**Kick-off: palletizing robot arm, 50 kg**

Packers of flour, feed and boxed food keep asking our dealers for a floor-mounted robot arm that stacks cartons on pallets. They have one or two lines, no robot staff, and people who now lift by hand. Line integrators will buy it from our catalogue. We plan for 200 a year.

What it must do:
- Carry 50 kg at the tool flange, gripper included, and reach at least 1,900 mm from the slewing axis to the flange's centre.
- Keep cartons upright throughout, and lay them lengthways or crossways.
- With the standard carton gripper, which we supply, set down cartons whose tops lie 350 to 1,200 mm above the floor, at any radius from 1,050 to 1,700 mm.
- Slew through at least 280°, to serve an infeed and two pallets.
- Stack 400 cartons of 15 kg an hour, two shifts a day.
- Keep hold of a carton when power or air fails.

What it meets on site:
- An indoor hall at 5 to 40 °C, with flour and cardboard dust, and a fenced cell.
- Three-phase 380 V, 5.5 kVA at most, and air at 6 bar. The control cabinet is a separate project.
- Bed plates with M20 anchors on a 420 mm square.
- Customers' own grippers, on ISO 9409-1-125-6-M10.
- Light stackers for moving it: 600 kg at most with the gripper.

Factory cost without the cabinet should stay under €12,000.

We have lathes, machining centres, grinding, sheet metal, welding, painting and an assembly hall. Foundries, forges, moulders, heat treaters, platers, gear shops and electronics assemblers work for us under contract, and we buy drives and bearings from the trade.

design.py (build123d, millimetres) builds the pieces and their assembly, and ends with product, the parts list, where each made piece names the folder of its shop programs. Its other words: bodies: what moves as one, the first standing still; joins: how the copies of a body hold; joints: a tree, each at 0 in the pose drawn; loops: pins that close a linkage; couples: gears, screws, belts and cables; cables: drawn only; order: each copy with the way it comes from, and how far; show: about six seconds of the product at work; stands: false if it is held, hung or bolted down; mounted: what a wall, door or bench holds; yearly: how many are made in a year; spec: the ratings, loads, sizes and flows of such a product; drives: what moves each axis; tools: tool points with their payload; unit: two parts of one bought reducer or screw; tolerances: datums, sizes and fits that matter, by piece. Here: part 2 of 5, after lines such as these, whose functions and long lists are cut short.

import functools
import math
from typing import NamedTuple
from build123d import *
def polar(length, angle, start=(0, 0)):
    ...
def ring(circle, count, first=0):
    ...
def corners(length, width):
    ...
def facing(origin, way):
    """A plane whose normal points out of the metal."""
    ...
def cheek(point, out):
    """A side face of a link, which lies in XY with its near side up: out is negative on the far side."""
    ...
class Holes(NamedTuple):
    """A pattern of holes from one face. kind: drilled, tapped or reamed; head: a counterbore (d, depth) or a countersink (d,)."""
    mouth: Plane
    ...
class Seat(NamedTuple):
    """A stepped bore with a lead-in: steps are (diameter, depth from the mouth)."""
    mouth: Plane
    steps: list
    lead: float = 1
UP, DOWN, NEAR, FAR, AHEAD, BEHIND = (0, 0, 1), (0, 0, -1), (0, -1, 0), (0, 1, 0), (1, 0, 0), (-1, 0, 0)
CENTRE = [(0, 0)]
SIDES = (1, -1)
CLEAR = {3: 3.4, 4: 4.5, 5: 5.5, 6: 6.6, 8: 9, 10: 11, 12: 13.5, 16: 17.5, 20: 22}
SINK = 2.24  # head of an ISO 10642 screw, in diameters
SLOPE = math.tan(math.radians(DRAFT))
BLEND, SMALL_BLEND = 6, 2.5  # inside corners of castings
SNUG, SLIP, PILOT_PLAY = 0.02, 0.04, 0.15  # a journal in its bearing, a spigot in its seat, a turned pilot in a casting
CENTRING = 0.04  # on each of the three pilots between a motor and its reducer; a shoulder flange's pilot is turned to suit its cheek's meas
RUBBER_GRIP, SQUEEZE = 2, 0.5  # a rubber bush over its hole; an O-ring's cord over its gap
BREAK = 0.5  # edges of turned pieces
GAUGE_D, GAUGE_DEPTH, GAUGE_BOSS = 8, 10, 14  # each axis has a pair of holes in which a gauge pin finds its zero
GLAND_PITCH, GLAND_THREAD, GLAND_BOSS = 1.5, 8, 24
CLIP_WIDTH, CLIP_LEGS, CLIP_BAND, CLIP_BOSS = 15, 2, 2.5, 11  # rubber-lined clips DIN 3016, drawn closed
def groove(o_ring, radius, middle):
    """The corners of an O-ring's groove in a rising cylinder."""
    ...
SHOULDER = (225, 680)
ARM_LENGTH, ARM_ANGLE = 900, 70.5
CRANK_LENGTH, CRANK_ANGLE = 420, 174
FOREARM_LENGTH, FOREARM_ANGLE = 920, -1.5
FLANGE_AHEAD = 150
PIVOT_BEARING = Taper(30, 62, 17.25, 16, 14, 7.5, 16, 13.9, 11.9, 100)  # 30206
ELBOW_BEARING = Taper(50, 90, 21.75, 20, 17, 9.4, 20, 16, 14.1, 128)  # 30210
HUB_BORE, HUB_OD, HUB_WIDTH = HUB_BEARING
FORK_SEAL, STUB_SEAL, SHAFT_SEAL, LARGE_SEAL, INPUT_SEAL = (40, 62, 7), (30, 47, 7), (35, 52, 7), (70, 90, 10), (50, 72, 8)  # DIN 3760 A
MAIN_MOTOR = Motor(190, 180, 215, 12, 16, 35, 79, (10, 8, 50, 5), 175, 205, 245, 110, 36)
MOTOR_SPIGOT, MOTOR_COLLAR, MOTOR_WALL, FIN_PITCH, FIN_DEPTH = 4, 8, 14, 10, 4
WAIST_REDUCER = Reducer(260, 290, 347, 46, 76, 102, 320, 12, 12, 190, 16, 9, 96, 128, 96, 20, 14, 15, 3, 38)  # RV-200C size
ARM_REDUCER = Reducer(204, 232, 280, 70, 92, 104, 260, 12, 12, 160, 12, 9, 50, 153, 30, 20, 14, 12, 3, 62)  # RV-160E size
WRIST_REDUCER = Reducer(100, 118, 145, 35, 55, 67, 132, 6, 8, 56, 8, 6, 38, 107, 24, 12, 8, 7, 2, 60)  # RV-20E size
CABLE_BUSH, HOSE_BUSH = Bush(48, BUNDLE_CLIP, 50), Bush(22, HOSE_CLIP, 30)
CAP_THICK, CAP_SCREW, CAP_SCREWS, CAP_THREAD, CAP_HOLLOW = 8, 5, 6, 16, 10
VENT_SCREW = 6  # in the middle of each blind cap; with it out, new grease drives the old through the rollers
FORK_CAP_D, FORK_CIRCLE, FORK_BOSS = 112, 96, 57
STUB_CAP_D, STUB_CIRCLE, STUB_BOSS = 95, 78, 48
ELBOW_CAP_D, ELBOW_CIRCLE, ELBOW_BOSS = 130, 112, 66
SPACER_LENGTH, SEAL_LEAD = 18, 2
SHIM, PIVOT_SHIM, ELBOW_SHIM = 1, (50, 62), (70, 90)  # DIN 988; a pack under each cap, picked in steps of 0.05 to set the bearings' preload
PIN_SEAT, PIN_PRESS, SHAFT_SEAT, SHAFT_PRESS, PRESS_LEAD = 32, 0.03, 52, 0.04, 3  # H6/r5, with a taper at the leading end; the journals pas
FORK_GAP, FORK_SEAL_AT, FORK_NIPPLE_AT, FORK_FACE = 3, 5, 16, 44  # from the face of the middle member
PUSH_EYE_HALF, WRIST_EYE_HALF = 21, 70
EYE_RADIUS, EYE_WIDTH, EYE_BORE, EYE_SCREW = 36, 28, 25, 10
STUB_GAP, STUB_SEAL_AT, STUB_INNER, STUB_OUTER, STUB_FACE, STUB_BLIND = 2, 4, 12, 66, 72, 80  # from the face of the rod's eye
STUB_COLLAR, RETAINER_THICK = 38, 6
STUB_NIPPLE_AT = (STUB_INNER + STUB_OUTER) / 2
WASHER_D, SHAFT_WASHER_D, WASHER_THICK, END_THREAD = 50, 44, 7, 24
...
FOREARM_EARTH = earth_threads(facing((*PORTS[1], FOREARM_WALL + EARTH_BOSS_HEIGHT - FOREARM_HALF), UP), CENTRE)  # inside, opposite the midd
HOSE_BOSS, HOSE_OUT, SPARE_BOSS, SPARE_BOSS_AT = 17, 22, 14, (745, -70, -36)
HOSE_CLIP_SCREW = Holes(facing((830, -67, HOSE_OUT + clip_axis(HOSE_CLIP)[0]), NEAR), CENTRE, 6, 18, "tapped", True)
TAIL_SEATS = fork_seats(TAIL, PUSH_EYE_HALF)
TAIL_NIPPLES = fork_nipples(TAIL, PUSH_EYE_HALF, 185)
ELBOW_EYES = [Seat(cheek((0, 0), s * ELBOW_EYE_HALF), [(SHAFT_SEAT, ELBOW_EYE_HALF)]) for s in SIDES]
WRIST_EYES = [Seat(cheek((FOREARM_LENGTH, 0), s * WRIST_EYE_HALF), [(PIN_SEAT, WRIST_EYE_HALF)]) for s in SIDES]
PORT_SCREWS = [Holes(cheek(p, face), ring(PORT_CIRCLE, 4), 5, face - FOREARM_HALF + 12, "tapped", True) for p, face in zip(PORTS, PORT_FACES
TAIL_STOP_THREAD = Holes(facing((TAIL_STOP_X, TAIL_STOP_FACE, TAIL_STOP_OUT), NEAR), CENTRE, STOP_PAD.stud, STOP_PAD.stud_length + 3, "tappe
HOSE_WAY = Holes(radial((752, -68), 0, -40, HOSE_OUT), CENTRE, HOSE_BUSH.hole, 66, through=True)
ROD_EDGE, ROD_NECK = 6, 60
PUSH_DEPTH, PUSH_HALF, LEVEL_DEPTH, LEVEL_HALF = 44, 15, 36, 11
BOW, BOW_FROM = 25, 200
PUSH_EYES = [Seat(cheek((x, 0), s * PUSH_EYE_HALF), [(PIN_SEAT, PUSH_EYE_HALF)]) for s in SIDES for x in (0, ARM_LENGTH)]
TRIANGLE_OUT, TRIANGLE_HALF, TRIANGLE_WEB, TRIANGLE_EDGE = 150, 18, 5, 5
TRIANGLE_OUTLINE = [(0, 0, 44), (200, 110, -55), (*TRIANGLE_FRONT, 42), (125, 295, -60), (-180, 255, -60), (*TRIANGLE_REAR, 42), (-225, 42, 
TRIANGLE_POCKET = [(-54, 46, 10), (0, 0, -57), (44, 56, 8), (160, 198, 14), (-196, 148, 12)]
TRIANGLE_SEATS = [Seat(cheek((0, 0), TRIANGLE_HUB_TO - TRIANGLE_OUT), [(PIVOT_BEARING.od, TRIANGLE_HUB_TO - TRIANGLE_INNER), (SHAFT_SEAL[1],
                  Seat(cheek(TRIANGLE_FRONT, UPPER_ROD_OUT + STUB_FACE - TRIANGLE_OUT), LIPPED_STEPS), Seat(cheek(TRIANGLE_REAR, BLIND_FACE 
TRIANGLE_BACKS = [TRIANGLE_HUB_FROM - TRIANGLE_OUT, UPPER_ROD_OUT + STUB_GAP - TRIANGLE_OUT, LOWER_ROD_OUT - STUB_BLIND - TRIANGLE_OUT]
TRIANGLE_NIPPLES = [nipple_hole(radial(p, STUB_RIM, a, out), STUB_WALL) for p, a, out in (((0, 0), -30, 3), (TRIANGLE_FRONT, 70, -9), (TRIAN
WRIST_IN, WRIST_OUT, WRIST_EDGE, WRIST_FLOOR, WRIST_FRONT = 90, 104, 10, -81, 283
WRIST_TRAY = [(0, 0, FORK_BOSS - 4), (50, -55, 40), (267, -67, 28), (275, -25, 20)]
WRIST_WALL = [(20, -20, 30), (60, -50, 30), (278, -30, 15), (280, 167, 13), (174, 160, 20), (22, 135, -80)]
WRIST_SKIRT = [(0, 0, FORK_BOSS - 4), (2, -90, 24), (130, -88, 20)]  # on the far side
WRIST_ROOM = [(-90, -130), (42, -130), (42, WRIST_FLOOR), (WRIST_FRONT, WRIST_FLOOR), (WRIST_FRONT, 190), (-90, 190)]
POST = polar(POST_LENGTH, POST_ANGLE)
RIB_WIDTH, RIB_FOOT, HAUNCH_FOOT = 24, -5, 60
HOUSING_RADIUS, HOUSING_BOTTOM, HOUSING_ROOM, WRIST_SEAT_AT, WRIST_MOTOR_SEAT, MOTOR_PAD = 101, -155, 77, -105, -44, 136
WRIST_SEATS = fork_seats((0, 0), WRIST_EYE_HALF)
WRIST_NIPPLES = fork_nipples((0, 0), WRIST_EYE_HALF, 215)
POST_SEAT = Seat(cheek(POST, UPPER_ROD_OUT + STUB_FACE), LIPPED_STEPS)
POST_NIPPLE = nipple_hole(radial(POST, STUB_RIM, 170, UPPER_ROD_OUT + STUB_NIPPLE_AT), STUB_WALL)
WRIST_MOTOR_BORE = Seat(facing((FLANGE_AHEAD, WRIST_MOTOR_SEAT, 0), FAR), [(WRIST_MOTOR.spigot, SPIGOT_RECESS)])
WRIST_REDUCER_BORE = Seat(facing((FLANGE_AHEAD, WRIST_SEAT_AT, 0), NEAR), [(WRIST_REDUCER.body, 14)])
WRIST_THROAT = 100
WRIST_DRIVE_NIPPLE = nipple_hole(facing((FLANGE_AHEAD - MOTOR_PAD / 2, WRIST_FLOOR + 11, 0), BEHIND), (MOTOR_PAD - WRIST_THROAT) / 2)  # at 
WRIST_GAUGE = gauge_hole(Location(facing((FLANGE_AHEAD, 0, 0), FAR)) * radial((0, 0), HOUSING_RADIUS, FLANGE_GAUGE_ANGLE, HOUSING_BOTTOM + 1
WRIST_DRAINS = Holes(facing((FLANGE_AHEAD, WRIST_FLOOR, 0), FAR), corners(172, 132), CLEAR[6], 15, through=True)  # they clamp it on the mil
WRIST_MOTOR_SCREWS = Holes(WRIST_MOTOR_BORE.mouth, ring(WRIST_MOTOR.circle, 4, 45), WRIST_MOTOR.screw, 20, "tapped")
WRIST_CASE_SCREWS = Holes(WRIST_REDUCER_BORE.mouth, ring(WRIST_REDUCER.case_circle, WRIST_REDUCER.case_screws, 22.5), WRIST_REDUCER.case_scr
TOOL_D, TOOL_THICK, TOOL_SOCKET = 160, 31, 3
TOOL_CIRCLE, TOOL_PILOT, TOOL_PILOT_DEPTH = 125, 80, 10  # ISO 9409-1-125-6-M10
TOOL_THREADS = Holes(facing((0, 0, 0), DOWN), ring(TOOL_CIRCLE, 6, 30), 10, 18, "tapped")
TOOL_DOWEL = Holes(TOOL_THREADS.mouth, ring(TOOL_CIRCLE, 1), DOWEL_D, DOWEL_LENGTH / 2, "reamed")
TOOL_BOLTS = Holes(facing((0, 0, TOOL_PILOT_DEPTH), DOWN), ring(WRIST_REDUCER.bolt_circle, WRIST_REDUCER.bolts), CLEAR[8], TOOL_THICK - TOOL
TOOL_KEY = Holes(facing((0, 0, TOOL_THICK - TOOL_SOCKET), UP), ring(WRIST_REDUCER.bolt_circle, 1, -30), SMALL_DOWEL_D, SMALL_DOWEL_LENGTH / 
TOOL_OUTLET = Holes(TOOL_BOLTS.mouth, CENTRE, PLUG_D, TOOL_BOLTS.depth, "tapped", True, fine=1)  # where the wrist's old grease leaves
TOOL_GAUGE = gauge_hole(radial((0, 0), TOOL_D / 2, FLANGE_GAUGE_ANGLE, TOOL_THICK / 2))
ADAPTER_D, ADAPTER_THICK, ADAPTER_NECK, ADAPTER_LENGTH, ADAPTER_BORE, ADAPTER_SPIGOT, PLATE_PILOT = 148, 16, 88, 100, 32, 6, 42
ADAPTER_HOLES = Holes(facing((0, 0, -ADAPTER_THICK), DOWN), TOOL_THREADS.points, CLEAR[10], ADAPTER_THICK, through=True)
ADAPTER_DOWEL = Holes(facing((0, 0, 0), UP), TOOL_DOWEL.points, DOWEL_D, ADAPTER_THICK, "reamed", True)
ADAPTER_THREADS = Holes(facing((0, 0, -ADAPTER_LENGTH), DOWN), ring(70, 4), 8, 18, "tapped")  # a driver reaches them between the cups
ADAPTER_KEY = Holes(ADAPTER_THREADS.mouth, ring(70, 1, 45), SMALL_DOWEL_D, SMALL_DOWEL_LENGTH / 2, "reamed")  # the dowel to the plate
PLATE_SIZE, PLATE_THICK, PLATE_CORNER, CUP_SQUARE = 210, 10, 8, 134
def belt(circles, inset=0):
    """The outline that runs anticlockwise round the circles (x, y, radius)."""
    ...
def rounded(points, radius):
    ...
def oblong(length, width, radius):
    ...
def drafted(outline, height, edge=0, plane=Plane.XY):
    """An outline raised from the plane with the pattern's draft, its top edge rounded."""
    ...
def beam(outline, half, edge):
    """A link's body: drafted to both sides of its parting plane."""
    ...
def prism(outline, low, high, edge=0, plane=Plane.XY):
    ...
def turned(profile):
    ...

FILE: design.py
def boss(point, radius, low, high, stock=0, plane=Plane.XY):
    """A round boss across the parting plane, of this radius at its longer end, with machining stock on both faces."""
    root = radius + SLOPE * max(high, -low)
    ends = [(root - SLOPE * abs(z), z) for z in (low - stock * (low < 0), high + stock * (high > 0))]
    return Location(plane) * Pos(*point) * turned([(0, ends[0][1]), ends[0], *([(root, 0)] if low < 0 < high else []), ends[1], (0, ends[1][1])])


def post(plane, radius, low, high):
    return Location(plane) * turned([(0, low), (radius, low), (radius, high), (0, high)])


def drill(*patterns):
    """Cuts patterns of holes into the part that is being built."""
    for holes in patterns:
        r, core = holes.d / 2, holes.drill / 2
        mouth = [(r, 1)]
        if len(holes.head) == 2:
            mouth = [(holes.head[0] / 2, 1), (holes.head[0] / 2, -holes.head[1]), (r, -holes.head[1])]
        elif holes.head:
            mouth = [(holes.head[0] / 2, 1), (holes.head[0] / 2, 0), (r, r - holes.head[0] / 2)]
        point = core / math.tan(math.radians(holes.point / 2))
        if holes.through:
            foot = [(r, -holes.depth - 0.5), (0, -holes.depth - 0.5)]
        else:
            foot = [(r, -holes.depth), *([(core, -holes.depth), (core, -holes.drill_depth)] if holes.drill_depth > holes.depth else []), (0, -holes.drill_depth - point)]
        tool = turned([(0, 1), *mouth, *foot])
        add([spot * tool for spot in holes.spots()], mode=Mode.SUBTRACT)


def bore(*seats):
    """Cuts stepped bores into the part that is being built."""
    for seat in seats:
        r = seat.steps[0][0] / 2
        profile, top = [(0, 0), (r + seat.lead, 0)][:2 if seat.lead else 1], -seat.lead
        for d, depth in seat.steps:
            profile += [(d / 2, top), (d / 2, -depth)]
            top = -depth
        add(Location(seat.mouth) * turned(profile + [(0, top)]), mode=Mode.SUBTRACT)


def blend(part, radius=BLEND):
    """Rounds the inside corners where the last feature met the casting."""
    fillet(part.edges(Select.NEW), radius)


# ================================================================ castings: each has its outer body, its cored room, and its machining
def stop_outline(radius):
    """The bracket for the waist's stop, from the drum outward."""
    return belt([(*STOP_AT, radius), (*polar(BASE_RADIUS - 40, STOP_ANGLE), radius)])


def base_body(stock=0):
    with BuildPart() as base:
        add(drafted(belt(FOOT_OUTLINE), FOOT_THICK, 4))
        with BuildSketch(mode=Mode.PRIVATE) as drum:
            Circle(BASE_RADIUS + SLOPE * BASE_TOP)
        add(drafted(drum.sketch, BASE_TOP + stock))
        blend(base)
        add(drafted(Pos((BOX_END - 100) / 2 - 3, 0) * oblong(-BOX_END - 100 + 6, BOX_WIDTH + 8, 10), BOX_TOP, 6))
        blend(base)
        add([drafted(stop_outline(STOP_BOSS), BASE_TOP + stock), boss(WAIST_GAUGE_AT, GAUGE_BOSS, 0, BASE_GAUGE_TOP)])
        blend(base)
        if stock:
            extrude(base.faces().sort_by(Axis.Z)[0], amount=stock)
    return base.part


def base_room():
    roof, inner = BASE_TOP - BASE_ROOF, BASE_RADIUS - BASE_WALL
    with BuildPart() as room:
        with BuildSketch(Plane.XZ) as section:
            Polygon((0, -10), (inner + SLOPE * (BASE_TOP + 10), -10), (inner, roof), (BASE_BOSS, BASE_BOSS_FROM), (0, BASE_BOSS_FROM), align=None)
            fillet(section.vertices().group_by(Axis.Y)[-1], 8)
        revolve(axis=Axis.Z)
        add(prism(Pos((BOX_END + PANEL_SCREWS.depth - 130) / 2, 0) * oblong(-BOX_END - PANEL_SCREWS.depth - 130, BOX_WIDTH - 2 * BASE_WALL, 6), -10, BOX_TOP - BASE_WALL, 4))
        add(prism(oblong(*PANEL_WINDOW, 5), -20, 20, plane=PANEL_FACE))
        add(prism(stop_outline(STOP_HOLLOW), -10, STOP_HOLLOW_TOP, 4))
        width, height, length = EARTH_LUG
        add(prism(Pos(EARTH_AT[0], EARTH_AT[1] + (width - height) / 2) * oblong(width, height, 8), -length, 0, plane=EARTH_SCREW.mouth), mode=Mode.SUBTRACT)
        add([post(Plane(each), CLIP_BOSS, -40, 0) for each in BASE_CLIP_SCREWS.spots()], mode=Mode.SUBTRACT)
        add(prism(Pos(2, 0) * oblong(WAY_RIB, WAY_RIB, 4), WAIST_PORT_RADIUS - BASE_RADIUS - 8, 0, plane=WAIST_OUTLET[0].mouth), mode=Mode.SUBTRACT)
    return room.part


def make_base():
    with BuildPart() as base:
        add(base_body())
        add(base_room(), mode=Mode.SUBTRACT)
        split(bisect_by=PANEL_FACE, keep=Keep.BOTTOM)
        bore(BASE_SEAT, STOP_SEAT)
        drill(WAIST_BOLTS, WAIST_DOWEL, WAIST_PORT, *WAIST_OUTLET, SLEEVE_SCREWS, STOP_SCREW, EARTH_SCREW, BASE_CLIP_SCREWS, BASE_GAUGE, ANCHOR_HOLES, FOOT_DOWELS, PANEL_SCREWS)
    return base.part


def skirt_outline(inset=0, bosses=False):
    with BuildSketch() as skirt:
        Circle(SKIRT_RADIUS - inset)
        with Locations((0, inset - SKIRT_FLAT)):
            Rectangle(2 * SKIRT_RADIUS, SKIRT_RADIUS, align=(Align.CENTER, Align.MAX), mode=Mode.SUBTRACT)
        if bosses:
            with Locations(*TABLE_SCREW_POINTS, *TABLE_DOWEL_POINTS):
                Circle(TABLE_SCREW_BOSS, mode=Mode.SUBTRACT)
        fillet(skirt.vertices().filter_by(lambda v: abs(v.Y) > 1), BLEND if bosses else 60)
    return skirt.sketch


def turntable_body(stock=0):
    with BuildPart() as table:
        top = Plane(origin=(0, 0, TABLE_TOP), x_dir=AHEAD, z_dir=DOWN)
        add(drafted(mirror(skirt_outline(), Plane.XZ, mode=Mode.PRIVATE), TABLE_TOP - TABLE_RING, 4, top))
        add(drafted(Rot(0, 0, -LUG_ANGLE) * Pos(LUG_REACH - 50, 0) * oblong(100, LUG_WIDTH, 14), TABLE_TOP - TABLE_RING, 4, top))
        blend(table)
        add(turned([(0, TABLE_FROM), (TABLE_HUB - SLOPE * (TABLE_RING - TABLE_FROM), TABLE_FROM, 2), (TABLE_HUB, TABLE_RING + 1), (0, TABLE_RING + 1)]))
        blend(table)
        if stock:
            extrude(table.faces().sort_by(Axis.Z)[-1], amount=stock)
    return table.part


def turntable_room(stock=0):
    inner, ledge = TABLE_HUB - TABLE_WALL - 1, TABLE_SEAT_AT - TABLE_LEDGE
    with BuildPart() as room:
        add(prism(skirt_outline(SKIRT_WALL, True), TABLE_RING + TABLE_WALL, TABLE_TOP + 20, SMALL_BLEND))
        hole = WAIST_REDUCER.body / 2 - 3
        add(turned([(0, TABLE_FROM - 10), (inner - 2, TABLE_FROM - 10), (inner - 2, ledge, 4), (hole, ledge), (hole, TABLE_SEAT_AT + stock), (inner - 6, TABLE_SEAT_AT + stock),
                    (inner - 6, TABLE_SEAT_AT + 3.5), (inner, TABLE_SEAT_AT + 9), (inner, TABLE_TOP), (0, TABLE_TOP)]))
    return room.part


def make_turntable():
    with BuildPart() as table:
        add(turntable_body())
        add(turntable_room(), mode=Mode.SUBTRACT)
        bore(TABLE_SEAT)
        drill(WAIST_CASE_SCREWS, TABLE_SCREWS, TABLE_DOWELS, TABLE_DRAIN, TABLE_GAUGE)
    return table.part


def cheek_body(outline, side):
    """One cheek, from its inner face outward."""
    wall = drafted(belt(outline), CHEEK_OUT - CHEEK_IN, TURRET_EDGE, Plane.XZ.offset(CHEEK_IN))
    return wall if side > 0 else wall.mirror(Plane.XZ)


def deck_body(stock):
    with BuildPart() as deck:
        add(prism(skirt_outline(), TABLE_TOP - 20, DECK))
        fillet(deck.edges().group_by(Axis.Z)[-1], 6)
        pedestal = Pos(*WAIST_MOTOR_AT)
        add(prism(pedestal * oblong(PEDESTAL_COLUMN, PEDESTAL_COLUMN, PEDESTAL_CORNER), TABLE_TOP - 20, WAIST_MOTOR_SEAT - 5))
        blend(deck)
        add(prism(pedestal * oblong(PEDESTAL_FLANGE, PEDESTAL_FLANGE, 20), WAIST_MOTOR_SEAT - PEDESTAL_FLANGE_THICK, WAIST_MOTOR_SEAT + stock))
        add(post(Plane.XY, SEAL_BOSS, DECK - 1, SEAL_BOSS_TOP + stock))
        blend(deck)
        add([post(facing((*p, 0), UP), PORT_BOSS, DECK - 1, PORT_TOP) for p in (GREASE_AT, VENT_AT, CLIP_AT)])
        blend(deck, SMALL_BLEND)
    return deck.part


def lifting_pads(stock=0):
    """For four eye bolts or two fork brackets, which stand round the robot's centre of mass with the arm drawn in."""
    return [drafted(oblong(*LIFT_PAD_SIZE, 6), abs(out) - LIFT_PAD_FROM + stock, 0, turret_side((s * LIFT_PAD_X, LIFT_PAD_Z), math.copysign(LIFT_PAD_FROM, out)))
            for s in SIDES for out in (LIFT_PAD_OUT, -FAR_LIFT_PAD_OUT)]


def anvils():
    """The ribs behind the shoulder's pads, across the hollow of the near cheek."""
    depth = CHEEK_FACE - CHEEK_WEB + 4 - ANVIL_FROM
    return [prism(Pos(ANVIL_FROM + depth / 2 - BUFFER_OUT, 0) * oblong(depth, ANVIL_WIDTH, 6), -ANVIL_THICK, 0, plane=holes.mouth) for holes in SHOULDER_PAD_THREADS]


def turret_body(stock=0):
    with BuildPart() as turret:
        add([cheek_body(NEAR_CHEEK, 1), cheek_body(FAR_CHEEK, -1)])
        add(drafted(belt(HORN_OUTLINE), HORN_OUT - CHEEK_IN, 8, Plane.XZ.offset(CHEEK_IN)))
        blend(turret)
        blind = BLIND_FACE - LOWER_ROD_OUT + STUB_BLIND
        add(Location(HORN_SEAT.mouth) * turned([(0, -blind), (HORN_TAIL, -blind, 3), (STUB_RIM, -STUB_NIPPLE_AT), (STUB_BOSS, stock), (0, stock)]))
        blend(turret)
        add(drafted(oblong(*FAR_LUG_SIZE, 8), FAR_LUG_THICK, 3, turret_side(FAR_LUG_AT, -CHEEK_IN)))
        blend(turret)
        crank_lug = belt([(*polar(GAUGE_RADIUS, GAUGE_ANGLES[1], SHOULDER), GAUGE_BOSS), (*polar(CHEEK_RADIUS - 25, GAUGE_ANGLES[1], SHOULDER), GAUGE_BOSS + 10)])
        add(drafted(crank_lug, FAR_LUG_THICK, 3, Plane.XZ.offset(CHEEK_IN)).mirror(Plane.XZ))
        blend(turret)
        add(anvils())
        add([Location(seat.mouth) * turned([(0, -14), (CHEEK_PAD + 4, -14), (CHEEK_PAD, -2), (CHEEK_PAD - SLOPE * (2 + stock), stock), (0, stock)]) for seat in FLANGE_SEATS])
        with BuildSketch(mode=Mode.PRIVATE) as front:
            add(skirt_outline())
            Circle(SKIRT_RADIUS - TURRET_WALL, mode=Mode.SUBTRACT)
            split(bisect_by=Plane.YZ.offset(FRONT_WALL_FROM))
        add(prism(front.sketch, TABLE_TOP - 20, FRONT_WALL_TOP))
        blend(turret, FRONT_WALL_BLEND)
        add(deck_body(stock))
        blend(turret)
        add(lifting_pads(stock))
        blend(turret)
        add(drafted(belt(LIFT_GUSSET), LIFT_GUSSET_HEIGHT + 1, 3, Plane.XZ.offset(CHEEK_OUT - 1)))
        split(bisect_by=Plane.XY.offset(TABLE_TOP - stock))
    return turret.part


def cheek_room(outline, side, stock):
    """The hollow of a cheek's leg, which is a closed box, and the pocket round the tube that holds the reducer."""
    with BuildSketch() as pocket:
        add(belt(outline, TURRET_WALL + 2))
        with Locations(SHOULDER):
            Circle(CHEEK_RADIUS - 2, mode=Mode.SUBTRACT)
        with Locations((0, DECK)):
            Rectangle(1000, 400, align=(Align.CENTER, Align.MAX), mode=Mode.SUBTRACT)
        with Locations((0, SHOULDER[1] - 100)):
            Rectangle(1000, 800, align=(Align.CENTER, Align.MIN), mode=Mode.SUBTRACT)
        offset(amount=-CHEEK_CORE_CORNER)
        offset(amount=CHEEK_CORE_CORNER)
    axis = turret_side(SHOULDER, 0.001).offset(-0.001)
    tube, rim, web, crown = REDUCER_ROOM + TURRET_WALL, CHEEK_RADIUS - TURRET_WALL, CHEEK_FACE - CHEEK_WEB, CHEEK_FACE - THREAD_BOSS_DEPTH
    thread_boss = turned([(0, crown), (THREAD_BOSS, crown, 2), (THREAD_BOSS, web - 3), (THREAD_BOSS + 4, web + 1), (0, web + 1)])
    with BuildPart() as room:
        add(prism(pocket.sketch, CHEEK_IN + TURRET_WALL, CHEEK_OUT - TURRET_WALL, SMALL_BLEND, Plane.XZ))
        windows = [LEAD_WINDOW_AT, REAR_WINDOW_AT] if side > 0 else [LEAD_WINDOW_AT]
        add([prism(Pos(*at) * oblong(*CHEEK_WINDOW), CHEEK_IN - 5, CHEEK_IN + TURRET_WALL + 1, plane=Plane.XZ) for at in windows])
        add(Location(axis) * turned([(tube, CHEEK_IN - 5), (rim, CHEEK_IN - 5), (rim, web, 4), (tube, web, 4)]))
        if side > 0:
            add([Location(axis) * Pos(*p) * thread_boss for p in FLANGE_THREADS[0].points], mode=Mode.SUBTRACT)
        add(Location(axis) * turned([(0, CHEEK_IN - 5), (ARM_REDUCER.body / 2 - 3, CHEEK_IN - 5), (ARM_REDUCER.body / 2 - 3, REDUCER_SEAT_AT + stock), (REDUCER_ROOM - 3, REDUCER_SEAT_AT + stock),
                                     (REDUCER_ROOM - 3, REDUCER_SEAT_AT + 3.5), (REDUCER_ROOM, REDUCER_SEAT_AT + 7), (REDUCER_ROOM + 2, CHEEK_FACE + 20), (0, CHEEK_FACE + 20)]))
        (length, width, corner), wall = LEAD_HOLE, turret_side(LEAD_HOLE_AT, CHEEK_OUT - TURRET_WALL)
        add(prism(oblong(length + 12, width + 12, corner + 6), -LEAD_LIP_THICK, 1, plane=wall), mode=Mode.SUBTRACT)
        add([prism(oblong(*LEAD_HOLE), 0, TURRET_WALL + 4, plane=wall), prism(oblong(length - 2 * LEAD_LIP, width - 2 * LEAD_LIP, corner - LEAD_LIP), -10, 1, plane=wall)])
        if side > 0:
            add(anvils() + lifting_pads()[::2], mode=Mode.SUBTRACT)
    return room.part if side > 0 else room.part.mirror(Plane.XZ)


def gear_room():
    with BuildPart() as room:
        add(prism(skirt_outline(SKIRT_WALL, True), TABLE_TOP - 20, DECK - DECK_THICK, SMALL_BLEND))
        add(Pos(*WAIST_MOTOR_AT) * turned([(0, TABLE_TOP - 20), (PINION_ROOM / 2, TABLE_TOP - 20), (PINION_ROOM / 2, DECK - 5), (PEDESTAL_ROOM / 2, DECK + 10), (PEDESTAL_ROOM / 2, WAIST_MOTOR_SEAT + 20), (0, WAIST_MOTOR_SEAT + 20)]))
        add(lifting_pads()[::2], mode=Mode.SUBTRACT)
    return room.part


def make_turret():
    with BuildPart() as turret:
        add(turret_body())
        add([cheek_room(NEAR_CHEEK, 1, 0), cheek_room(FAR_CHEEK, -1, 0), gear_room()], mode=Mode.SUBTRACT)
        bore(*FLANGE_SEATS, *REDUCER_SEATS, HORN_SEAT, PEDESTAL_SEAT, SLEEVE_SEAL_SEAT, GEAR_BEARING_SEAT)
        drill(*FLANGE_THREADS, *ARM_CASE_SCREWS, *map(relief, ARM_CASE_SCREWS), cap_threads(HORN_SEAT.mouth, STUB_CIRCLE), *HORN_NIPPLE)
        drill(*LIFT_HOLES, *TURRET_GAUGES, *SHOULDER_PAD_THREADS, PEDESTAL_SCREWS, GREASE_PORTS, CLIP_SCREW, TURRET_THREADS, DECK_THREADS, TURRET_DOWELS)
    return turret.part


def hub_step(inset=0):
    """What the lower arm leaves free for the crank's hub; inset gives the wall behind it."""
    (x0, z0), (x1, z1), (x2, z2) = HUB_STEP
    outline = rounded([(x0, z0 + inset), (x1 + inset / 2, z1 + inset), (x2 + 1.3 * inset, z2), (x2 + 1.3 * inset, z2 - 60), (x0, z2 - 60)], 20 + inset)
    return prism(outline, -250, 250, plane=Plane.XZ)


def arm_fork(inset=0):
    """The slot between the elbow's ears; inset gives the floor behind it."""
    outline = rounded([*FORK_FLOOR, (ARM_LENGTH + 150, FORK_FLOOR[-1][1]), (ARM_LENGTH + 150, FORK_FLOOR[0][1])], 20)
    return prism(offset(outline, inset, mode=Mode.PRIVATE), -2 * ARM_HALF, 2 * ARM_HALF) if inset else prism(outline, -ELBOW_EAR, ELBOW_EAR, 12)


def lower_arm_body(stock=0):
    with BuildPart() as arm:
        add(beam(belt(ARM_OUTLINE), ARM_HALF, ARM_EDGE))
        add([boss((ARM_LENGTH, 0), ELBOW_BOSS, -ELBOW_FACE, ELBOW_FACE, stock), boss((0, 0), HUB_PAD, 10, REDUCER_OUT + PILOT_DEPTH, stock)])
        blend(arm, SMALL_BLEND)
        add(drafted(Pos(*ARM_LUG_AT) * Rot(0, 0, ARM_LUG_ANGLE) * oblong(*ARM_LUG_SIZE, 5), ARM_LUG_TOP - ARM_HALF + 1, 3, Plane.XY.offset(ARM_HALF - 1)))
        blend(arm, SMALL_BLEND)
        add(prism(oblong(BLOCK_SIZE, BLOCK_SIZE, 8), -55, 0, plane=BLOCK_THREAD.mouth))
        add(drafted(oblong(HATCH_SIZE[0] + 8, HATCH_SIZE[1] + 8, 14), 16, 0, HATCH_SCREWS.mouth.offset(-16)))
        add(drafted(rounded(WEDGE, 4), WEDGE_NEAR, 2) + drafted(rounded(WEDGE, 4), WEDGE_FAR, 2).mirror(Plane.XY))
        blend(arm)
        add(hub_step(), mode=Mode.SUBTRACT)
        add([post(Plane(each), CLIP_BOSS, -HUB_CLIP_BOSS - 1, 0) for each in HUB_CLIP_SCREWS.spots()])
        if stock:
            add(post(Plane.XY, HUB_RING, HUB_GAP - stock, HUB_GAP + 1))
    return arm.part

def lower_arm_room():
    root_end = facing((*ROOT_END, 0), AHEAD)
    with BuildPart() as room:
        with BuildSketch(root_end):
            Rectangle(ROOT_CORE, ROOT_CORE)
        extrude(amount=ARM_LENGTH)
        draft(room.faces().filter_by(Axis.X, reverse=True), root_end, -ROOT_TAPER)
        add(beam(belt(ARM_OUTLINE, ARM_WALL), ARM_HALF - ARM_WALL, ARM_EDGE - ARM_WALL), mode=Mode.INTERSECT)
        add(beam(belt(ARM_OUTLINE, ROOT_WALL), ARM_HALF - ROOT_WALL, ARM_EDGE - ARM_WALL))
        add([hub_step(ROOT_WALL), arm_fork(ARM_WALL + 4), prism(Pos(BLOCK_X, BLOCK_RIB_Y) * oblong(*STOP_RIB), -ARM_HALF, ARM_HALF)], mode=Mode.SUBTRACT)
        floor = REDUCER_OUT - HUB_FLOOR
        add([turned([(0, floor), (HUB_PAD - 14, floor), (HUB_PAD + 10, ARM_HALF), (0, ARM_HALF)]), turned([(0, 0), (HUB_RING + 16, 0), (HUB_RING - 4, HUB_RING_TO), (0, HUB_RING_TO)])], mode=Mode.SUBTRACT)
        add(prism(Pos(3, 0) * oblong(WAY_RIB + 6, WAY_RIB, 4), HUB_PAD - HUB_RADIUS - 20, 0, plane=ARM_WAY[0].mouth), mode=Mode.SUBTRACT)
        add([post(cheek(ARM_LUG_AT, ARM_HALF), ARM_LUG_SIZE[1], -2 * ARM_WALL, 0), post(ARM_GAUGE.mouth, GAUGE_BOSS, -2 * GAUGE_DEPTH, 0)], mode=Mode.SUBTRACT)
        add([post(Plane(each), EARTH_BOSS, -EARTH_BOSS_HEIGHT - 4, 0) for each in ARM_EARTH.spots()], mode=Mode.SUBTRACT)
        add(post(Plane.XY, HUB_OD / 2 - 8, -12, HUB_RING_TO + 1))
        add(prism(oblong(*HATCH_WINDOW, 16), -30, 20, plane=HATCH_SCREWS.mouth))
        add(post(facing((HUB_STEP[1][0], *ARM_HOLE_AT), AHEAD), CABLE_BUSH.hole / 2, 0, 75))
        add(arm_fork())
        add(post(FLOOR_THREAD.mouth, GLAND_BOSS, -FLOOR_BOSS, 0), mode=Mode.SUBTRACT)
    return room.part


def make_lower_arm():
    with BuildPart() as arm:
        add(lower_arm_body())
        add(lower_arm_room(), mode=Mode.SUBTRACT)
        bore(ARM_HUB_SEAT, HUB_BEARING_SEAT, *ELBOW_SEATS)
        drill(ARM_BOLTS, ARM_DOWEL, ARM_CLAMP_HOLES, WEDGE_HOLE, HATCH_SCREWS, BLOCK_THREAD, *[cap_threads(seat.mouth, ELBOW_CIRCLE) for seat in ELBOW_SEATS], *ELBOW_NIPPLES[0], *ELBOW_NIPPLES[1])
        drill(*ARM_WAY, ARM_GAUGE, ARM_EARTH, HUB_CLIP_SCREWS, FLOOR_THREAD)
    return arm.part


def fork_slot(outline, half):
    return prism(rounded(outline, 14), -half - FORK_GAP, half + FORK_GAP, 5)


def crank_body(stock=0):
    face = PUSH_EYE_HALF + FORK_FACE
    with BuildPart() as crank:
        add(beam(belt(CRANK_OUTLINE), CRANK_HALF, CRANK_EDGE))
        for plane, web in ((Plane.XY, CRANK_WEB), (Plane.XY.reverse(), CRANK_FAR_WEB)):
            pocket = drafted(rounded(CRANK_POCKET, 12), 70, 6).mirror(Plane.XY.offset((70 + web) / 2))
            add(pocket if plane.z_dir.Z > 0 else pocket.mirror(Plane.XY), mode=Mode.SUBTRACT)
        add([boss((CRANK_LENGTH, 0), FORK_BOSS, -face, face, stock), boss(polar(GAUGE_RADIUS, CRANK_GAUGE_ANGLE), GAUGE_BOSS, -CRANK_HALF, 0)])
        blend(crank, SMALL_BLEND)
        add(turned([(0, -HUB_GAP), (CRANK_RELIEF - 2, -HUB_GAP, 5), (CRANK_RELIEF + 1, 100), (0, 100)]), mode=Mode.SUBTRACT)
        add(boss((0, 0), CRANK_HUB, -REDUCER_OUT - PILOT_DEPTH, -HUB_GAP, stock))
        blend(crank)
        add(post(Plane.XY, HUB_BORE / 2 + (stock or SNUG / 2), -HUB_GAP - 1, HUB_GAP + HUB_WIDTH + 1 + stock))
        add(post(Plane.XY, CRANK_SHOULDER / 2, -HUB_GAP - 1, HUB_GAP + 1 + stock))
    return crank.part


def crank_room():
    floor = HUB_FLOOR - REDUCER_OUT
    with BuildPart() as room:
        add(turned([(CRANK_SHOULDER / 2 - 3, floor, 5), (CRANK_CUP - 2, floor, 5), (CRANK_CUP, 10), (CRANK_SHOULDER / 2 + 4, 10), (CRANK_SHOULDER / 2 + 4, -10), (CRANK_SHOULDER / 2 - 3, -20)]))
        add(turned([(0, floor), (CRANK_SPIGOT_BORE / 2 - 2, floor, 5), (CRANK_SPIGOT_BORE / 2 + 1, 30), (0, 30)]))
    return room.part


def make_crank():
    with BuildPart() as crank:
        add(crank_body())
        add([crank_room(), fork_slot(CRANK_SLOT, PUSH_EYE_HALF)], mode=Mode.SUBTRACT)
        chamfer(crank.edges().filter_by(GeomType.CIRCLE).filter_by(lambda e: abs(e.radius - HUB_BORE / 2) < 0.1).sort_by(Axis.Z)[-1], 1)
        bore(CRANK_HUB_SEAT, *CRANK_SEATS)
        drill(CRANK_BOLTS, relief(CRANK_BOLTS), CRANK_DOWEL, *CRANK_WAY, CRANK_GAUGE, *[cap_threads(seat.mouth, FORK_CIRCLE) for seat in CRANK_SEATS], *CRANK_NIPPLES[0], *CRANK_NIPPLES[1])
    return crank.part


def forearm_body(stock=0):
    face = PUSH_EYE_HALF + FORK_FACE
    with BuildPart() as arm:
        add(beam(belt(FOREARM_OUTLINE), FOREARM_HALF, FOREARM_EDGE))
        add([boss(TAIL, FORK_BOSS, -face, face, stock), boss((0, 0), FOREARM_BOSS, -ELBOW_EYE_HALF, ELBOW_EYE_HALF, stock), boss((FOREARM_LENGTH, 0), FOREARM_BOSS - 6, -WRIST_EYE_HALF, WRIST_EYE_HALF, stock)])
        add(drafted(Pos(*PORTS[0]) * oblong(*TAIL_PANEL, 14) & belt(FOREARM_OUTLINE, 3), TAIL_PANEL_FACE - FOREARM_HALF + 16, 3, Plane.XY.offset(FOREARM_HALF - 16)))
        add([boss(p, PORT_D / 2 + 1, FOREARM_HALF - 12, out, stock) for p, out in zip(PORTS, PORT_FACES)])
        add([post(TAIL_STOP_THREAD.mouth, TAIL_STOP_BOSS, -62, 0), post(TAIL_THREAD.mouth, GLAND_BOSS, -TAIL_BOSS, 0), post(HOSE_WAY.mouth, HOSE_BOSS, -HOSE_BUSH.length, 0)])
        add([post(facing(SPARE_BOSS_AT, NEAR), SPARE_BOSS, -22, 0), post(HOSE_CLIP_SCREW.mouth, CLIP_BOSS, -14, 0)])
    return arm.part


def forearm_room():
    with BuildPart() as room:
        add(beam(belt(FOREARM_OUTLINE, FOREARM_WALL), FOREARM_HALF - FOREARM_WALL, FOREARM_EDGE - FOREARM_WALL))
        add([prism(outline, -FOREARM_HALF, FOREARM_HALF) for outline in (rounded(TAIL_SOLID, 10), Pos(TAIL_STOP_X, TAIL_RIB_Y) * oblong(*STOP_RIB))], mode=Mode.SUBTRACT)
        add([post(Plane.XY, FOREARM_BOSS - 2, -FOREARM_HALF, FOREARM_HALF), post(cheek((FOREARM_LENGTH, 0), 1), FOREARM_BOSS - 12, -FOREARM_HALF, FOREARM_HALF)], mode=Mode.SUBTRACT)
        add([post(TAIL_THREAD.mouth, GLAND_BOSS, -TAIL_BOSS, 0), post(HOSE_WAY.mouth, HOSE_BOSS, -HOSE_WAY.depth, 0), post(FOREARM_EARTH.mouth, EARTH_BOSS, -EARTH_BOSS_HEIGHT - 1, 0)], mode=Mode.SUBTRACT)
        add([post(holes.mouth, PORT_WINDOW / 2, -25, 20) for holes in PORT_SCREWS])
    return room.part


def make_forearm():
    with BuildPart() as arm:
        add(forearm_body())
        add([forearm_room(), fork_slot(TAIL_SLOT, PUSH_EYE_HALF)], mode=Mode.SUBTRACT)
        bore(*TAIL_SEATS, *ELBOW_EYES, *WRIST_EYES)
        drill(*[cap_threads(seat.mouth, FORK_CIRCLE) for seat in TAIL_SEATS], *TAIL_NIPPLES[0], *TAIL_NIPPLES[1], *PORT_SCREWS, TAIL_STOP_THREAD)
        drill(TAIL_THREAD, LEAD_THREAD, FOREARM_EARTH, HOSE_WAY, HOSE_CLIP_SCREW)
    return arm.part


def rod_body(length, depth, half, eye_half, stock=0, bow=0):
    eye, edge = EYE_RADIUS - 3, depth / 2 + ROD_NECK
    necks = [(75, -edge + bow / 8, -ROD_NECK), (length - 75, -edge + bow / 8, -ROD_NECK)], [(length - 65, edge + bow / 8, -ROD_NECK), (65, edge + bow / 8, -ROD_NECK)]
    under = [(x, bow - edge - 40, -ROD_NECK - 40) for x in (BOW_FROM, length - BOW_FROM)] if bow else []
    over = [(x, bow - ROD_NECK - 40, edge + 40) for x in (length - BOW_FROM, BOW_FROM)] if bow else []
    with BuildPart() as rod:
        add(beam(belt([(0, 0, eye), necks[0][0], *under, necks[0][1], (length, 0, eye), necks[1][0], *over, necks[1][1]]), half, ROD_EDGE))
        add([boss((x, 0), EYE_RADIUS, -eye_half, eye_half, stock) for x in (0, length)])
        blend(rod, min(BLEND, eye_half - half - BREAK))
    return rod.part


def push_rod_body(stock=0):
    return rod_body(ARM_LENGTH, PUSH_DEPTH, PUSH_HALF, PUSH_EYE_HALF, stock)


def lower_rod_body(stock=0):
    return rod_body(ARM_LENGTH, LEVEL_DEPTH, LEVEL_HALF, EYE_WIDTH / 2, stock, BOW)


def upper_rod_body(stock=0):
    return rod_body(FOREARM_LENGTH, LEVEL_DEPTH, LEVEL_HALF, EYE_WIDTH / 2, stock)


def rod_eyes(length):
    return [Seat(cheek((x, 0), s * EYE_WIDTH / 2), [(EYE_BORE, EYE_WIDTH / 2)], BREAK) for s in SIDES for x in (0, length)]


def make_push_rod():
    with BuildPart() as rod:
        add(push_rod_body())
        bore(*PUSH_EYES)
    return rod.part


def make_lower_rod():
    with BuildPart() as rod:
        add(lower_rod_body())
        bore(*rod_eyes(ARM_LENGTH))
    return rod.part


def make_upper_rod():
    with BuildPart() as rod:
        add(upper_rod_body())
        bore(*rod_eyes(FOREARM_LENGTH))
    return rod.part


def triangle_body(stock=0):
    with BuildPart() as triangle:
        add(beam(belt(TRIANGLE_OUTLINE), TRIANGLE_HALF, TRIANGLE_EDGE))
        pocket = drafted(belt(TRIANGLE_POCKET), 20, 4).mirror(Plane.XY.offset((20 + TRIANGLE_WEB) / 2))
        add([pocket, pocket.mirror(Plane.XY)], mode=Mode.SUBTRACT)
        add([boss(tuple(seat.mouth.origin)[:2], STUB_BOSS, back, seat.mouth.origin.Z, stock) for seat, back in zip(TRIANGLE_SEATS, TRIANGLE_BACKS)])
        blend(triangle)
    return triangle.part


def make_triangle():
    with BuildPart() as triangle:
        add(triangle_body())
        bore(*TRIANGLE_SEATS)
        drill(*[cap_threads(seat.mouth, STUB_CIRCLE) for seat in TRIANGLE_SEATS], *[holes for nipple in TRIANGLE_NIPPLES for holes in nipple])
    return triangle.part


def wrist_casting(stock=0):
    face, back = WRIST_EYE_HALF + FORK_FACE, UPPER_ROD_OUT + STUB_GAP
    with BuildPart() as wrist:
        add(beam(belt(WRIST_TRAY), WRIST_OUT, WRIST_EDGE))
        add(drafted(belt(WRIST_WALL), WRIST_OUT - WRIST_IN, 6, Plane.XY.offset(WRIST_IN)))
        add(drafted(belt(WRIST_SKIRT), WRIST_OUT - WRIST_IN, 6, Plane.XY.offset(WRIST_IN)).mirror(Plane.XY))
        add(prism(rounded(WRIST_ROOM, 8), -WRIST_IN, WRIST_IN, 5), mode=Mode.SUBTRACT)
        ear = boss((0, 0), FORK_BOSS, WRIST_EYE_HALF + FORK_GAP, face, stock)
        add([ear, ear.mirror(Plane.XY)])
        add(boss(POST, STUB_BOSS, 0, STUB_FACE - STUB_GAP, stock, Plane.XY.offset(back)))
        with BuildSketch(Plane(origin=(POST[0], HAUNCH_FOOT, WRIST_OUT - 3), x_dir=AHEAD, z_dir=FAR)):
            Ellipse(14, 2.5)
        with BuildSketch(Plane(origin=(POST[0], POST[1] - 20, back + 20), x_dir=AHEAD, z_dir=FAR)):
            Ellipse(STUB_BOSS - 6, 19)
        loft()
        rib = rounded([(WRIST_OUT - 8, RIB_FOOT - 30), (back + STUB_FACE - 8, POST[1] - 25), (back + 1, POST[1] - 25), (back + 1, 178), (WRIST_OUT - 8, 170)], 0.5)
        add(prism(rib, -POST[0] - RIB_WIDTH / 2, -POST[0] + RIB_WIDTH / 2, plane=Plane(origin=(0, 0, 0), x_dir=UP, z_dir=BEHIND)))
        axis = facing((FLANGE_AHEAD, 0, 0), FAR)
        add(post(axis, HOUSING_RADIUS, HOUSING_BOTTOM - stock, WRIST_FLOOR - 3))
        add(prism(oblong(MOTOR_PAD, MOTOR_PAD, 16), WRIST_FLOOR - 5, WRIST_MOTOR_SEAT + stock, plane=axis))
    return wrist.part


def wrist_room(stock=0):
    seat = WRIST_SEAT_AT - stock
    return Location(facing((FLANGE_AHEAD, 0, 0), FAR)) * turned([(0, HOUSING_BOTTOM - 20), (HOUSING_ROOM + 4, HOUSING_BOTTOM - 20), (HOUSING_ROOM + 2, WRIST_SEAT_AT - 7), (HOUSING_ROOM - 1, WRIST_SEAT_AT - 3.5), (HOUSING_ROOM - 1, seat),
                                                                (WRIST_THROAT / 2, seat), (WRIST_THROAT / 2, WRIST_MOTOR_SEAT + 10), (0, WRIST_MOTOR_SEAT + 10)])


def make_wrist_body():
    with BuildPart() as wrist:
        add(wrist_casting())
        add(wrist_room(), mode=Mode.SUBTRACT)
        bore(*WRIST_SEATS, POST_SEAT, WRIST_MOTOR_BORE, WRIST_REDUCER_BORE)
        drill(*[cap_threads(seat.mouth, FORK_CIRCLE) for seat in WRIST_SEATS], cap_threads(POST_SEAT.mouth, STUB_CIRCLE), *WRIST_NIPPLES[0], *WRIST_NIPPLES[1], *POST_NIPPLE, *WRIST_DRIVE_NIPPLE)
        drill(WRIST_GAUGE, WRIST_MOTOR_SCREWS, WRIST_CASE_SCREWS, WRIST_DRAINS)
    return wrist.part


# ================================================================ turned pieces: sections as (radius, z, chamfer)
def cap_profile(d, seat, spigot):
    """A blind cap whose spigot bears on the outer ring's shims; its mounting face is z = 0."""
    r, hollow = (seat - SLIP) / 2, (seat - CAP_HOLLOW) / 2
    return [(0, 2), (hollow, 2), (hollow, -spigot, BREAK), (r, -spigot, BREAK), (r, 0), (d / 2, 0, BREAK), (d / 2, CAP_THICK, 1.5), (0, CAP_THICK)]


def retainer_profile(d, thick, seat, spigot, seal, seal_back):
    """An open cap that holds a lip seal against a shoulder at seal_back."""
    r, lip = (seat - SLIP) / 2, seal[0] / 2 + 2
    return [(lip, seal_back), (seal[1] / 2, seal_back), (seal[1] / 2, -spigot, 1), (r, -spigot, BREAK), (r, 0), (d / 2, 0, BREAK), (d / 2, thick, 1), (lip, thick, BREAK)]


def ring_profile(bore, d, length, lead=BREAK):
    return [(bore / 2, 0, BREAK), (d / 2, 0, BREAK), (d / 2, length, lead), (bore / 2, length, BREAK)]


def collar(journal, d, half, length):
    """A pin's collar: it stops on the eye's near face, and a lip seal runs on it."""
    return [(d / 2, half, BREAK), (d / 2, half + length, SEAL_LEAD), (journal, half + length)]


def fork_pin_profile(half):
    end, r = half + SPACER_LENGTH + PIVOT_BEARING.cone + BREAK, (PIN_SEAT + PIN_PRESS) / 2
    return [(0, -end), (JOURNAL, -end, 1), (JOURNAL, -half), (r, PRESS_LEAD - half), (r, half), *collar(JOURNAL, FORK_SEAL[0], half, SPACER_LENGTH), (JOURNAL, end, 1), (0, end)]


def washer_profile(d):
    hole, sink = CLEAR[EYE_SCREW] / 2, SINK * EYE_SCREW / 2
    return [(hole, 0), (d / 2, 0, BREAK), (d / 2, WASHER_THICK, 1.5), (sink, WASHER_THICK), (hole, WASHER_THICK + hole - sink)]


def cap_holes(circle, thick):
    return Holes(facing((0, 0, thick), UP), ring(circle, CAP_SCREWS, 30), CLEAR[CAP_SCREW], thick, through=True, head=(SINK * CAP_SCREW,))


JOURNAL, ELBOW_JOURNAL = ((bearing.bore + SNUG) / 2 for bearing in (PIVOT_BEARING, ELBOW_BEARING))
COLLAR_FROM, COLLAR_TO = STUB_INNER + PIVOT_BEARING.width, STUB_OUTER - PIVOT_BEARING.width
STUB_END, EYE_END = STUB_OUTER - CONE_SET_BACK, 1 - EYE_WIDTH
SHAFT_HALF, SHAFT_SEAT_HALF = ELBOW_CUP - CONE_SET_BACK, ELBOW_EYE_HALF - PRESS_LEAD
FORK_CAP = cap_profile(FORK_CAP_D, PIVOT_BEARING.od, FORK_FACE - SPACER_LENGTH - PIVOT_BEARING.width - SHIM)
STUB_CAP = cap_profile(STUB_CAP_D, PIVOT_BEARING.od, STUB_FACE - STUB_OUTER - SHIM)
ELBOW_CAP = cap_profile(ELBOW_CAP_D, ELBOW_BEARING.od, ELBOW_FACE - ELBOW_CUP - SHIM)
STUB_RETAINER = retainer_profile(STUB_CAP_D, RETAINER_THICK, PIVOT_BEARING.od, STUB_INNER - STUB_GAP - RETAINER_THICK - SHIM, STUB_SEAL, RETAINER_THICK + STUB_GAP - STUB_SEAL_AT)
ELBOW_RETAINER = retainer_profile(ELBOW_CAP_D, CAP_THICK, ELBOW_BEARING.od, ELBOW_FACE - ELBOW_CUP - SHIM, SHAFT_SEAL, CAP_THICK - 2)
FORK_CAP_HOLES, STUB_CAP_HOLES, ELBOW_CAP_HOLES = (cap_holes(circle, CAP_THICK) for circle in (FORK_CIRCLE, STUB_CIRCLE, ELBOW_CIRCLE))
STUB_RETAINER_HOLES = cap_holes(STUB_CIRCLE, RETAINER_THICK)
CAP_VENT = Holes(facing((0, 0, CAP_THICK), UP), CENTRE, VENT_SCREW, CAP_THICK - 2, "tapped", True)
SPACER = ring_profile(PIVOT_BEARING.bore + 0.1, FORK_SEAL[0], SPACER_LENGTH, SEAL_LEAD)
ELBOW_SPACER = ring_profile(ELBOW_BEARING.bore + 0.1, LARGE_SEAL[0], ELBOW_SPACER_LENGTH, SEAL_LEAD)
PUSH_PIN, WRIST_PIN = fork_pin_profile(PUSH_EYE_HALF), fork_pin_profile(WRIST_EYE_HALF)
STUB_PIN = [(0, EYE_END), ((EYE_BORE - SLIP) / 2, EYE_END, 1), ((EYE_BORE - SLIP) / 2, 0), (JOURNAL, 0, BREAK), (JOURNAL, COLLAR_FROM), (STUB_COLLAR / 2, COLLAR_FROM, BREAK),
            (STUB_COLLAR / 2, COLLAR_TO, BREAK), (JOURNAL, COLLAR_TO), (JOURNAL, STUB_END, 1), (0, STUB_END)]
STUB_THREAD = Holes(facing((0, 0, EYE_END), DOWN), CENTRE, EYE_SCREW, END_THREAD, "tapped")
ELBOW_SHAFT = [(0, -SHAFT_HALF), (ELBOW_JOURNAL, -SHAFT_HALF, 1), (ELBOW_JOURNAL, -ELBOW_EYE_HALF), *[((SHAFT_SEAT + SHAFT_PRESS) / 2, z) for z in (-SHAFT_SEAT_HALF, ELBOW_EYE_HALF)],
               *collar(ELBOW_JOURNAL, LARGE_SEAL[0], ELBOW_EYE_HALF, ELBOW_SPACER_LENGTH), (ELBOW_JOURNAL, SHAFT_HALF, 1), (SHAFT_SEAL[0] / 2, SHAFT_HALF),
               (SHAFT_SEAL[0] / 2, TRIANGLE_INNER + CONE_SET_BACK, BREAK), (JOURNAL, TRIANGLE_INNER + CONE_SET_BACK), (JOURNAL, ELBOW_SHAFT_END, 1), (0, ELBOW_SHAFT_END)]
SHAFT_THREAD = Holes(facing((0, 0, ELBOW_SHAFT_END), UP), CENTRE, EYE_SCREW, END_THREAD, "tapped")
EYE_WASHER, SHAFT_WASHER = washer_profile(WASHER_D), washer_profile(SHAFT_WASHER_D)
STOP_PIN = [(0, -STOP_SOCKET), *[((STOP_PIN_D - PILOT_PLAY) / 2, z, 2) for z in (-STOP_SOCKET, STOP_HEIGHT)], (0, STOP_HEIGHT)]
SLEEVE_LENGTH, COLLAR_RADIUS = SLEEVE_TOP - SLEEVE_FROM, (WAIST_HOLLOW - PILOT_PLAY) / 2
SLEEVE_GROOVE = groove(SLEEVE_RING, COLLAR_RADIUS, SLEEVE_GROOVE_AT)
SLEEVE = [(SLEEVE_BORE / 2, 0, 2), ((SLEEVE_FLANGE - PILOT_PLAY) / 2, 0, BREAK), ((SLEEVE_FLANGE - PILOT_PLAY) / 2, SLEEVE_FLANGE_THICK, BREAK), (COLLAR_RADIUS, SLEEVE_FLANGE_THICK),
          *SLEEVE_GROOVE, (COLLAR_RADIUS, SLEEVE_COLLAR, 1), (SLEEVE_D / 2, SLEEVE_COLLAR), (SLEEVE_D / 2, SLEEVE_LENGTH, SEAL_LEAD), (SLEEVE_BORE / 2, SLEEVE_LENGTH, 2)]
SLEEVE_HOLES = Holes(facing((0, 0, SLEEVE_FLANGE_THICK), UP), SLEEVE_SCREWS.points, CLEAR[5], SLEEVE_FLANGE_THICK, through=True, head=(SINK * 5,))
FLANGE_UNDER, FLANGE_FOOT, FLANGE_HOLLOW, MOTOR_RECESS = FLANGE_HEIGHT - FLANGE_WEB, 1 - FLANGE_PILOT_DEPTH, 176, FLANGE_HEIGHT - MOTOR_SPIGOT - 1
FLANGE_GROOVE = groove(FLANGE_RING, (FLANGE_PILOT - CENTRING) / 2, FLANGE_GROOVE_AT)
INPUT_SEAL_BACK = FLANGE_UNDER + INPUT_SEAL[2] + BREAK
SHOULDER_FLANGE = [(INPUT_SEAL[1] / 2, FLANGE_UNDER, 1), (FLANGE_HOLLOW / 2, FLANGE_UNDER, 3), (FLANGE_HOLLOW / 2, FLANGE_FOOT, 1), ((FLANGE_PILOT - CENTRING) / 2, FLANGE_FOOT, 1),
                   *FLANGE_GROOVE, ((FLANGE_PILOT - CENTRING) / 2, 0), (FLANGE_D / 2, 0, BREAK), (FLANGE_D / 2, FLANGE_RIM, 2), (FLANGE_DOME / 2 + 8, FLANGE_RIM, 2), (FLANGE_DOME / 2, FLANGE_HEIGHT, 4),
                   (MAIN_MOTOR.spigot / 2, FLANGE_HEIGHT, 1), (MAIN_MOTOR.spigot / 2, MOTOR_RECESS), (INPUT_SEAL[0] / 2 + 3, MOTOR_RECESS, BREAK), (INPUT_SEAL[0] / 2 + 3, INPUT_SEAL_BACK), (INPUT_SEAL[1] / 2, INPUT_SEAL_BACK)]
TOOL_FLANGE = [(0, TOOL_PILOT_DEPTH), (TOOL_PILOT / 2, TOOL_PILOT_DEPTH), (TOOL_PILOT / 2, 0, 1), (TOOL_D / 2, 0, 1.5), (TOOL_D / 2, TOOL_THICK, 1), (WRIST_REDUCER.output / 2, TOOL_THICK, BREAK),
               (WRIST_REDUCER.output / 2, TOOL_THICK - TOOL_SOCKET), (0, TOOL_THICK - TOOL_SOCKET)]
ADAPTER = [(ADAPTER_BORE / 2, -ADAPTER_LENGTH - ADAPTER_SPIGOT, BREAK), (PLATE_PILOT / 2 - 0.15, -ADAPTER_LENGTH - ADAPTER_SPIGOT, 1), (PLATE_PILOT / 2 - 0.15, -ADAPTER_LENGTH), (ADAPTER_NECK / 2, -ADAPTER_LENGTH, 1),
           (ADAPTER_NECK / 2, -ADAPTER_THICK, 1.5), (ADAPTER_D / 2, -ADAPTER_THICK, 1), (ADAPTER_D / 2, 0, 1), ((TOOL_PILOT - SLIP) / 2, 0), ((TOOL_PILOT - SLIP) / 2, ADAPTER_SPIGOT, 1), (ADAPTER_BORE / 2, ADAPTER_SPIGOT, BREAK)]
GEAR_TIP, PINION_TIP = (MODULE * (teeth + 2) / 2 for teeth in (GEAR_TEETH, PINION_TEETH))

CENTRE_GEAR = [(WAIST_REDUCER.input / 2, 0, 1), (GEAR_TIP, 0), (GEAR_TIP, GEAR_WIDTH), (GEAR_RIM / 2, GEAR_WIDTH, BREAK), (GEAR_RIM / 2, GEAR_WEB, 2), (WAIST_REDUCER.input / 2, GEAR_WEB, BREAK)]
PINION = [(MAIN_MOTOR.shaft / 2, 0, BREAK), (PINION_TIP, 0), (PINION_TIP, PINION_WIDTH), (PINION_HUB / 2, PINION_WIDTH, 1), (PINION_HUB / 2, PINION_LENGTH, 1), (MAIN_MOTOR.shaft / 2, PINION_LENGTH, 1)]


def turned_piece(profile, *holes):
    with BuildPart() as piece:
        add(turned(profile))
        drill(*holes)
    return piece.part


def make_fork_cap():
    return turned_piece(FORK_CAP, FORK_CAP_HOLES, CAP_VENT)


def make_stub_cap():
    return turned_piece(STUB_CAP, STUB_CAP_HOLES, CAP_VENT)


def make_elbow_cap():
    return turned_piece(ELBOW_CAP, ELBOW_CAP_HOLES, CAP_VENT)


def make_stub_retainer():
    return turned_piece(STUB_RETAINER, STUB_RETAINER_HOLES)


def make_elbow_retainer():
    return turned_piece(ELBOW_RETAINER, ELBOW_CAP_HOLES)


def make_spacer():
    return turned_piece(SPACER)


def make_elbow_spacer():
    return turned_piece(ELBOW_SPACER)


def make_push_pin():
    return turned_piece(PUSH_PIN)


def make_wrist_pin():
    return turned_piece(WRIST_PIN)


def make_stub_pin():
    return turned_piece(STUB_PIN, STUB_THREAD)


def make_elbow_shaft():
    return turned_piece(ELBOW_SHAFT, SHAFT_THREAD)


def make_stop_pin():
    return turned_piece(STOP_PIN)


def make_eye_washer():
    return turned_piece(EYE_WASHER)


def make_shaft_washer():
    return turned_piece(SHAFT_WASHER)


def make_cable_sleeve():
    return turned_piece(SLEEVE, SLEEVE_HOLES)


def make_shoulder_flange():
    return turned_piece(SHOULDER_FLANGE, FLANGE_HOLES, MOTOR_SCREWS, FLANGE_PORTS, FLANGE_WAYS)


def make_tool_flange():
    return turned_piece(TOOL_FLANGE, TOOL_THREADS, TOOL_DOWEL, TOOL_BOLTS, TOOL_KEY, TOOL_OUTLET, TOOL_GAUGE)


def make_adapter():
    return turned_piece(ADAPTER, ADAPTER_HOLES, ADAPTER_DOWEL, ADAPTER_THREADS, ADAPTER_KEY)


def toothed(teeth):
    """An involute spur gear's outline, with a tooth on +x."""
    pitch = MODULE * teeth / 2
    base, root, tip = pitch * math.cos(math.radians(PRESSURE_ANGLE)), pitch - 1.25 * MODULE, pitch + MODULE

    def half(r):
        involute = [math.tan(a) - a for a in (math.acos(base / pitch), math.acos(min(base / r, 1)))]
        return math.degrees((math.pi * MODULE - 2 * BACKLASH) / (4 * pitch) + involute[0] - involute[1])

    with BuildSketch() as outline:
        with BuildLine():
            for k in range(teeth):
                middle, onward = 360 * k / teeth, 360 * (k + 1) / teeth
                for side in SIDES:
                    ThreePointArc(*[polar(r, middle + side * half(r)) for r in (root, pitch - MODULE / 2, tip)])
                ThreePointArc(*[polar(tip, middle + side * half(tip)) for side in (-1, 0, 1)])
                ThreePointArc(polar(root, middle + half(root)), polar(root, (middle + onward) / 2), polar(root, onward - half(root)))
        make_face()
    return outline.sketch


def make_centre_gear():
    with BuildPart() as gear:
        extrude(toothed(GEAR_TEETH), amount=GEAR_WIDTH, dir=UP)
        add(turned([(0, GEAR_WEB), (GEAR_RIM / 2, GEAR_WEB, 2), (GEAR_RIM / 2, GEAR_WIDTH - BREAK), (GEAR_RIM / 2 + BREAK, GEAR_WIDTH), (0, GEAR_WIDTH)]), mode=Mode.SUBTRACT)
        bore(Seat(facing((0, 0, 0), DOWN), [(WAIST_REDUCER.input, GEAR_WEB)]), Seat(GEAR_SCREWS.mouth, [(WAIST_REDUCER.input, 1)], BREAK))
        drill(GEAR_SCREWS)
    return gear.part


def make_pinion():
    with BuildPart() as pinion:
        extrude(toothed(PINION_TEETH), amount=PINION_WIDTH, dir=UP)
        add(turned([(0, PINION_WIDTH), (PINION_HUB / 2 + 1, PINION_WIDTH), (PINION_HUB / 2, PINION_WIDTH + 1), (PINION_HUB / 2, PINION_LENGTH, 1), (0, PINION_LENGTH)]))
        bore(Seat(facing((0, 0, 0), DOWN), [(MAIN_MOTOR.shaft, PINION_LENGTH / 2)], BREAK), Seat(facing((0, 0, PINION_LENGTH), UP), [(MAIN_MOTOR.shaft, PINION_LENGTH / 2)]))
        Box(MAIN_MOTOR.shaft / 2 + KEYWAY_DEPTH, MAIN_MOTOR.key[0], PINION_LENGTH, align=(Align.MIN, Align.CENTER, Align.MIN), mode=Mode.SUBTRACT)
    return pinion.part


# ================================================================ sheet pieces and the board
CUP_POINTS = corners(CUP_SQUARE, CUP_SQUARE)
BOARD_CORNER, BOARD_HOLE, HATCH_CORNER, PANEL_CORNER, CUTOUT_CORNER, GLAND_PLAY = 4, 3.2, 12, 8, 2, 0.5


def pierced(outline, thick, *holes):
    """A flat piece; holes are (points, diameter)."""
    with BuildPart() as sheet:
        extrude(outline, amount=thick, dir=UP)
        for points, d in holes:
            with Locations(*[(u, v, thick) for u, v in points]):
                Hole(d / 2)
    return sheet.part


def make_port_cover():
    with BuildSketch() as disc:
        Circle(PORT_D / 2)
    return pierced(disc.sketch, COVER_THICK, (PORT_SCREWS[0].points, CLEAR[5]))


def make_hatch_cover():
    return pierced(oblong(*HATCH_SIZE, HATCH_CORNER), COVER_THICK, (HATCH_SCREWS.points, CLEAR[5]))


# The rubber clamp is squeezed shut on its leads by the hole. A knife slits it from the rim to each lead; the slits are left out
def make_lead_clamp():
    """It closes the hole in a cheek, and grips the motors' leads; on the near side two holes are spare."""
    length, width, corner = LEAD_HOLE
    return pierced(oblong(length + RUBBER_GRIP, width + RUBBER_GRIP, corner + RUBBER_GRIP / 2), CLAMP_THICK, *LEAD_CLAMP_HOLES)
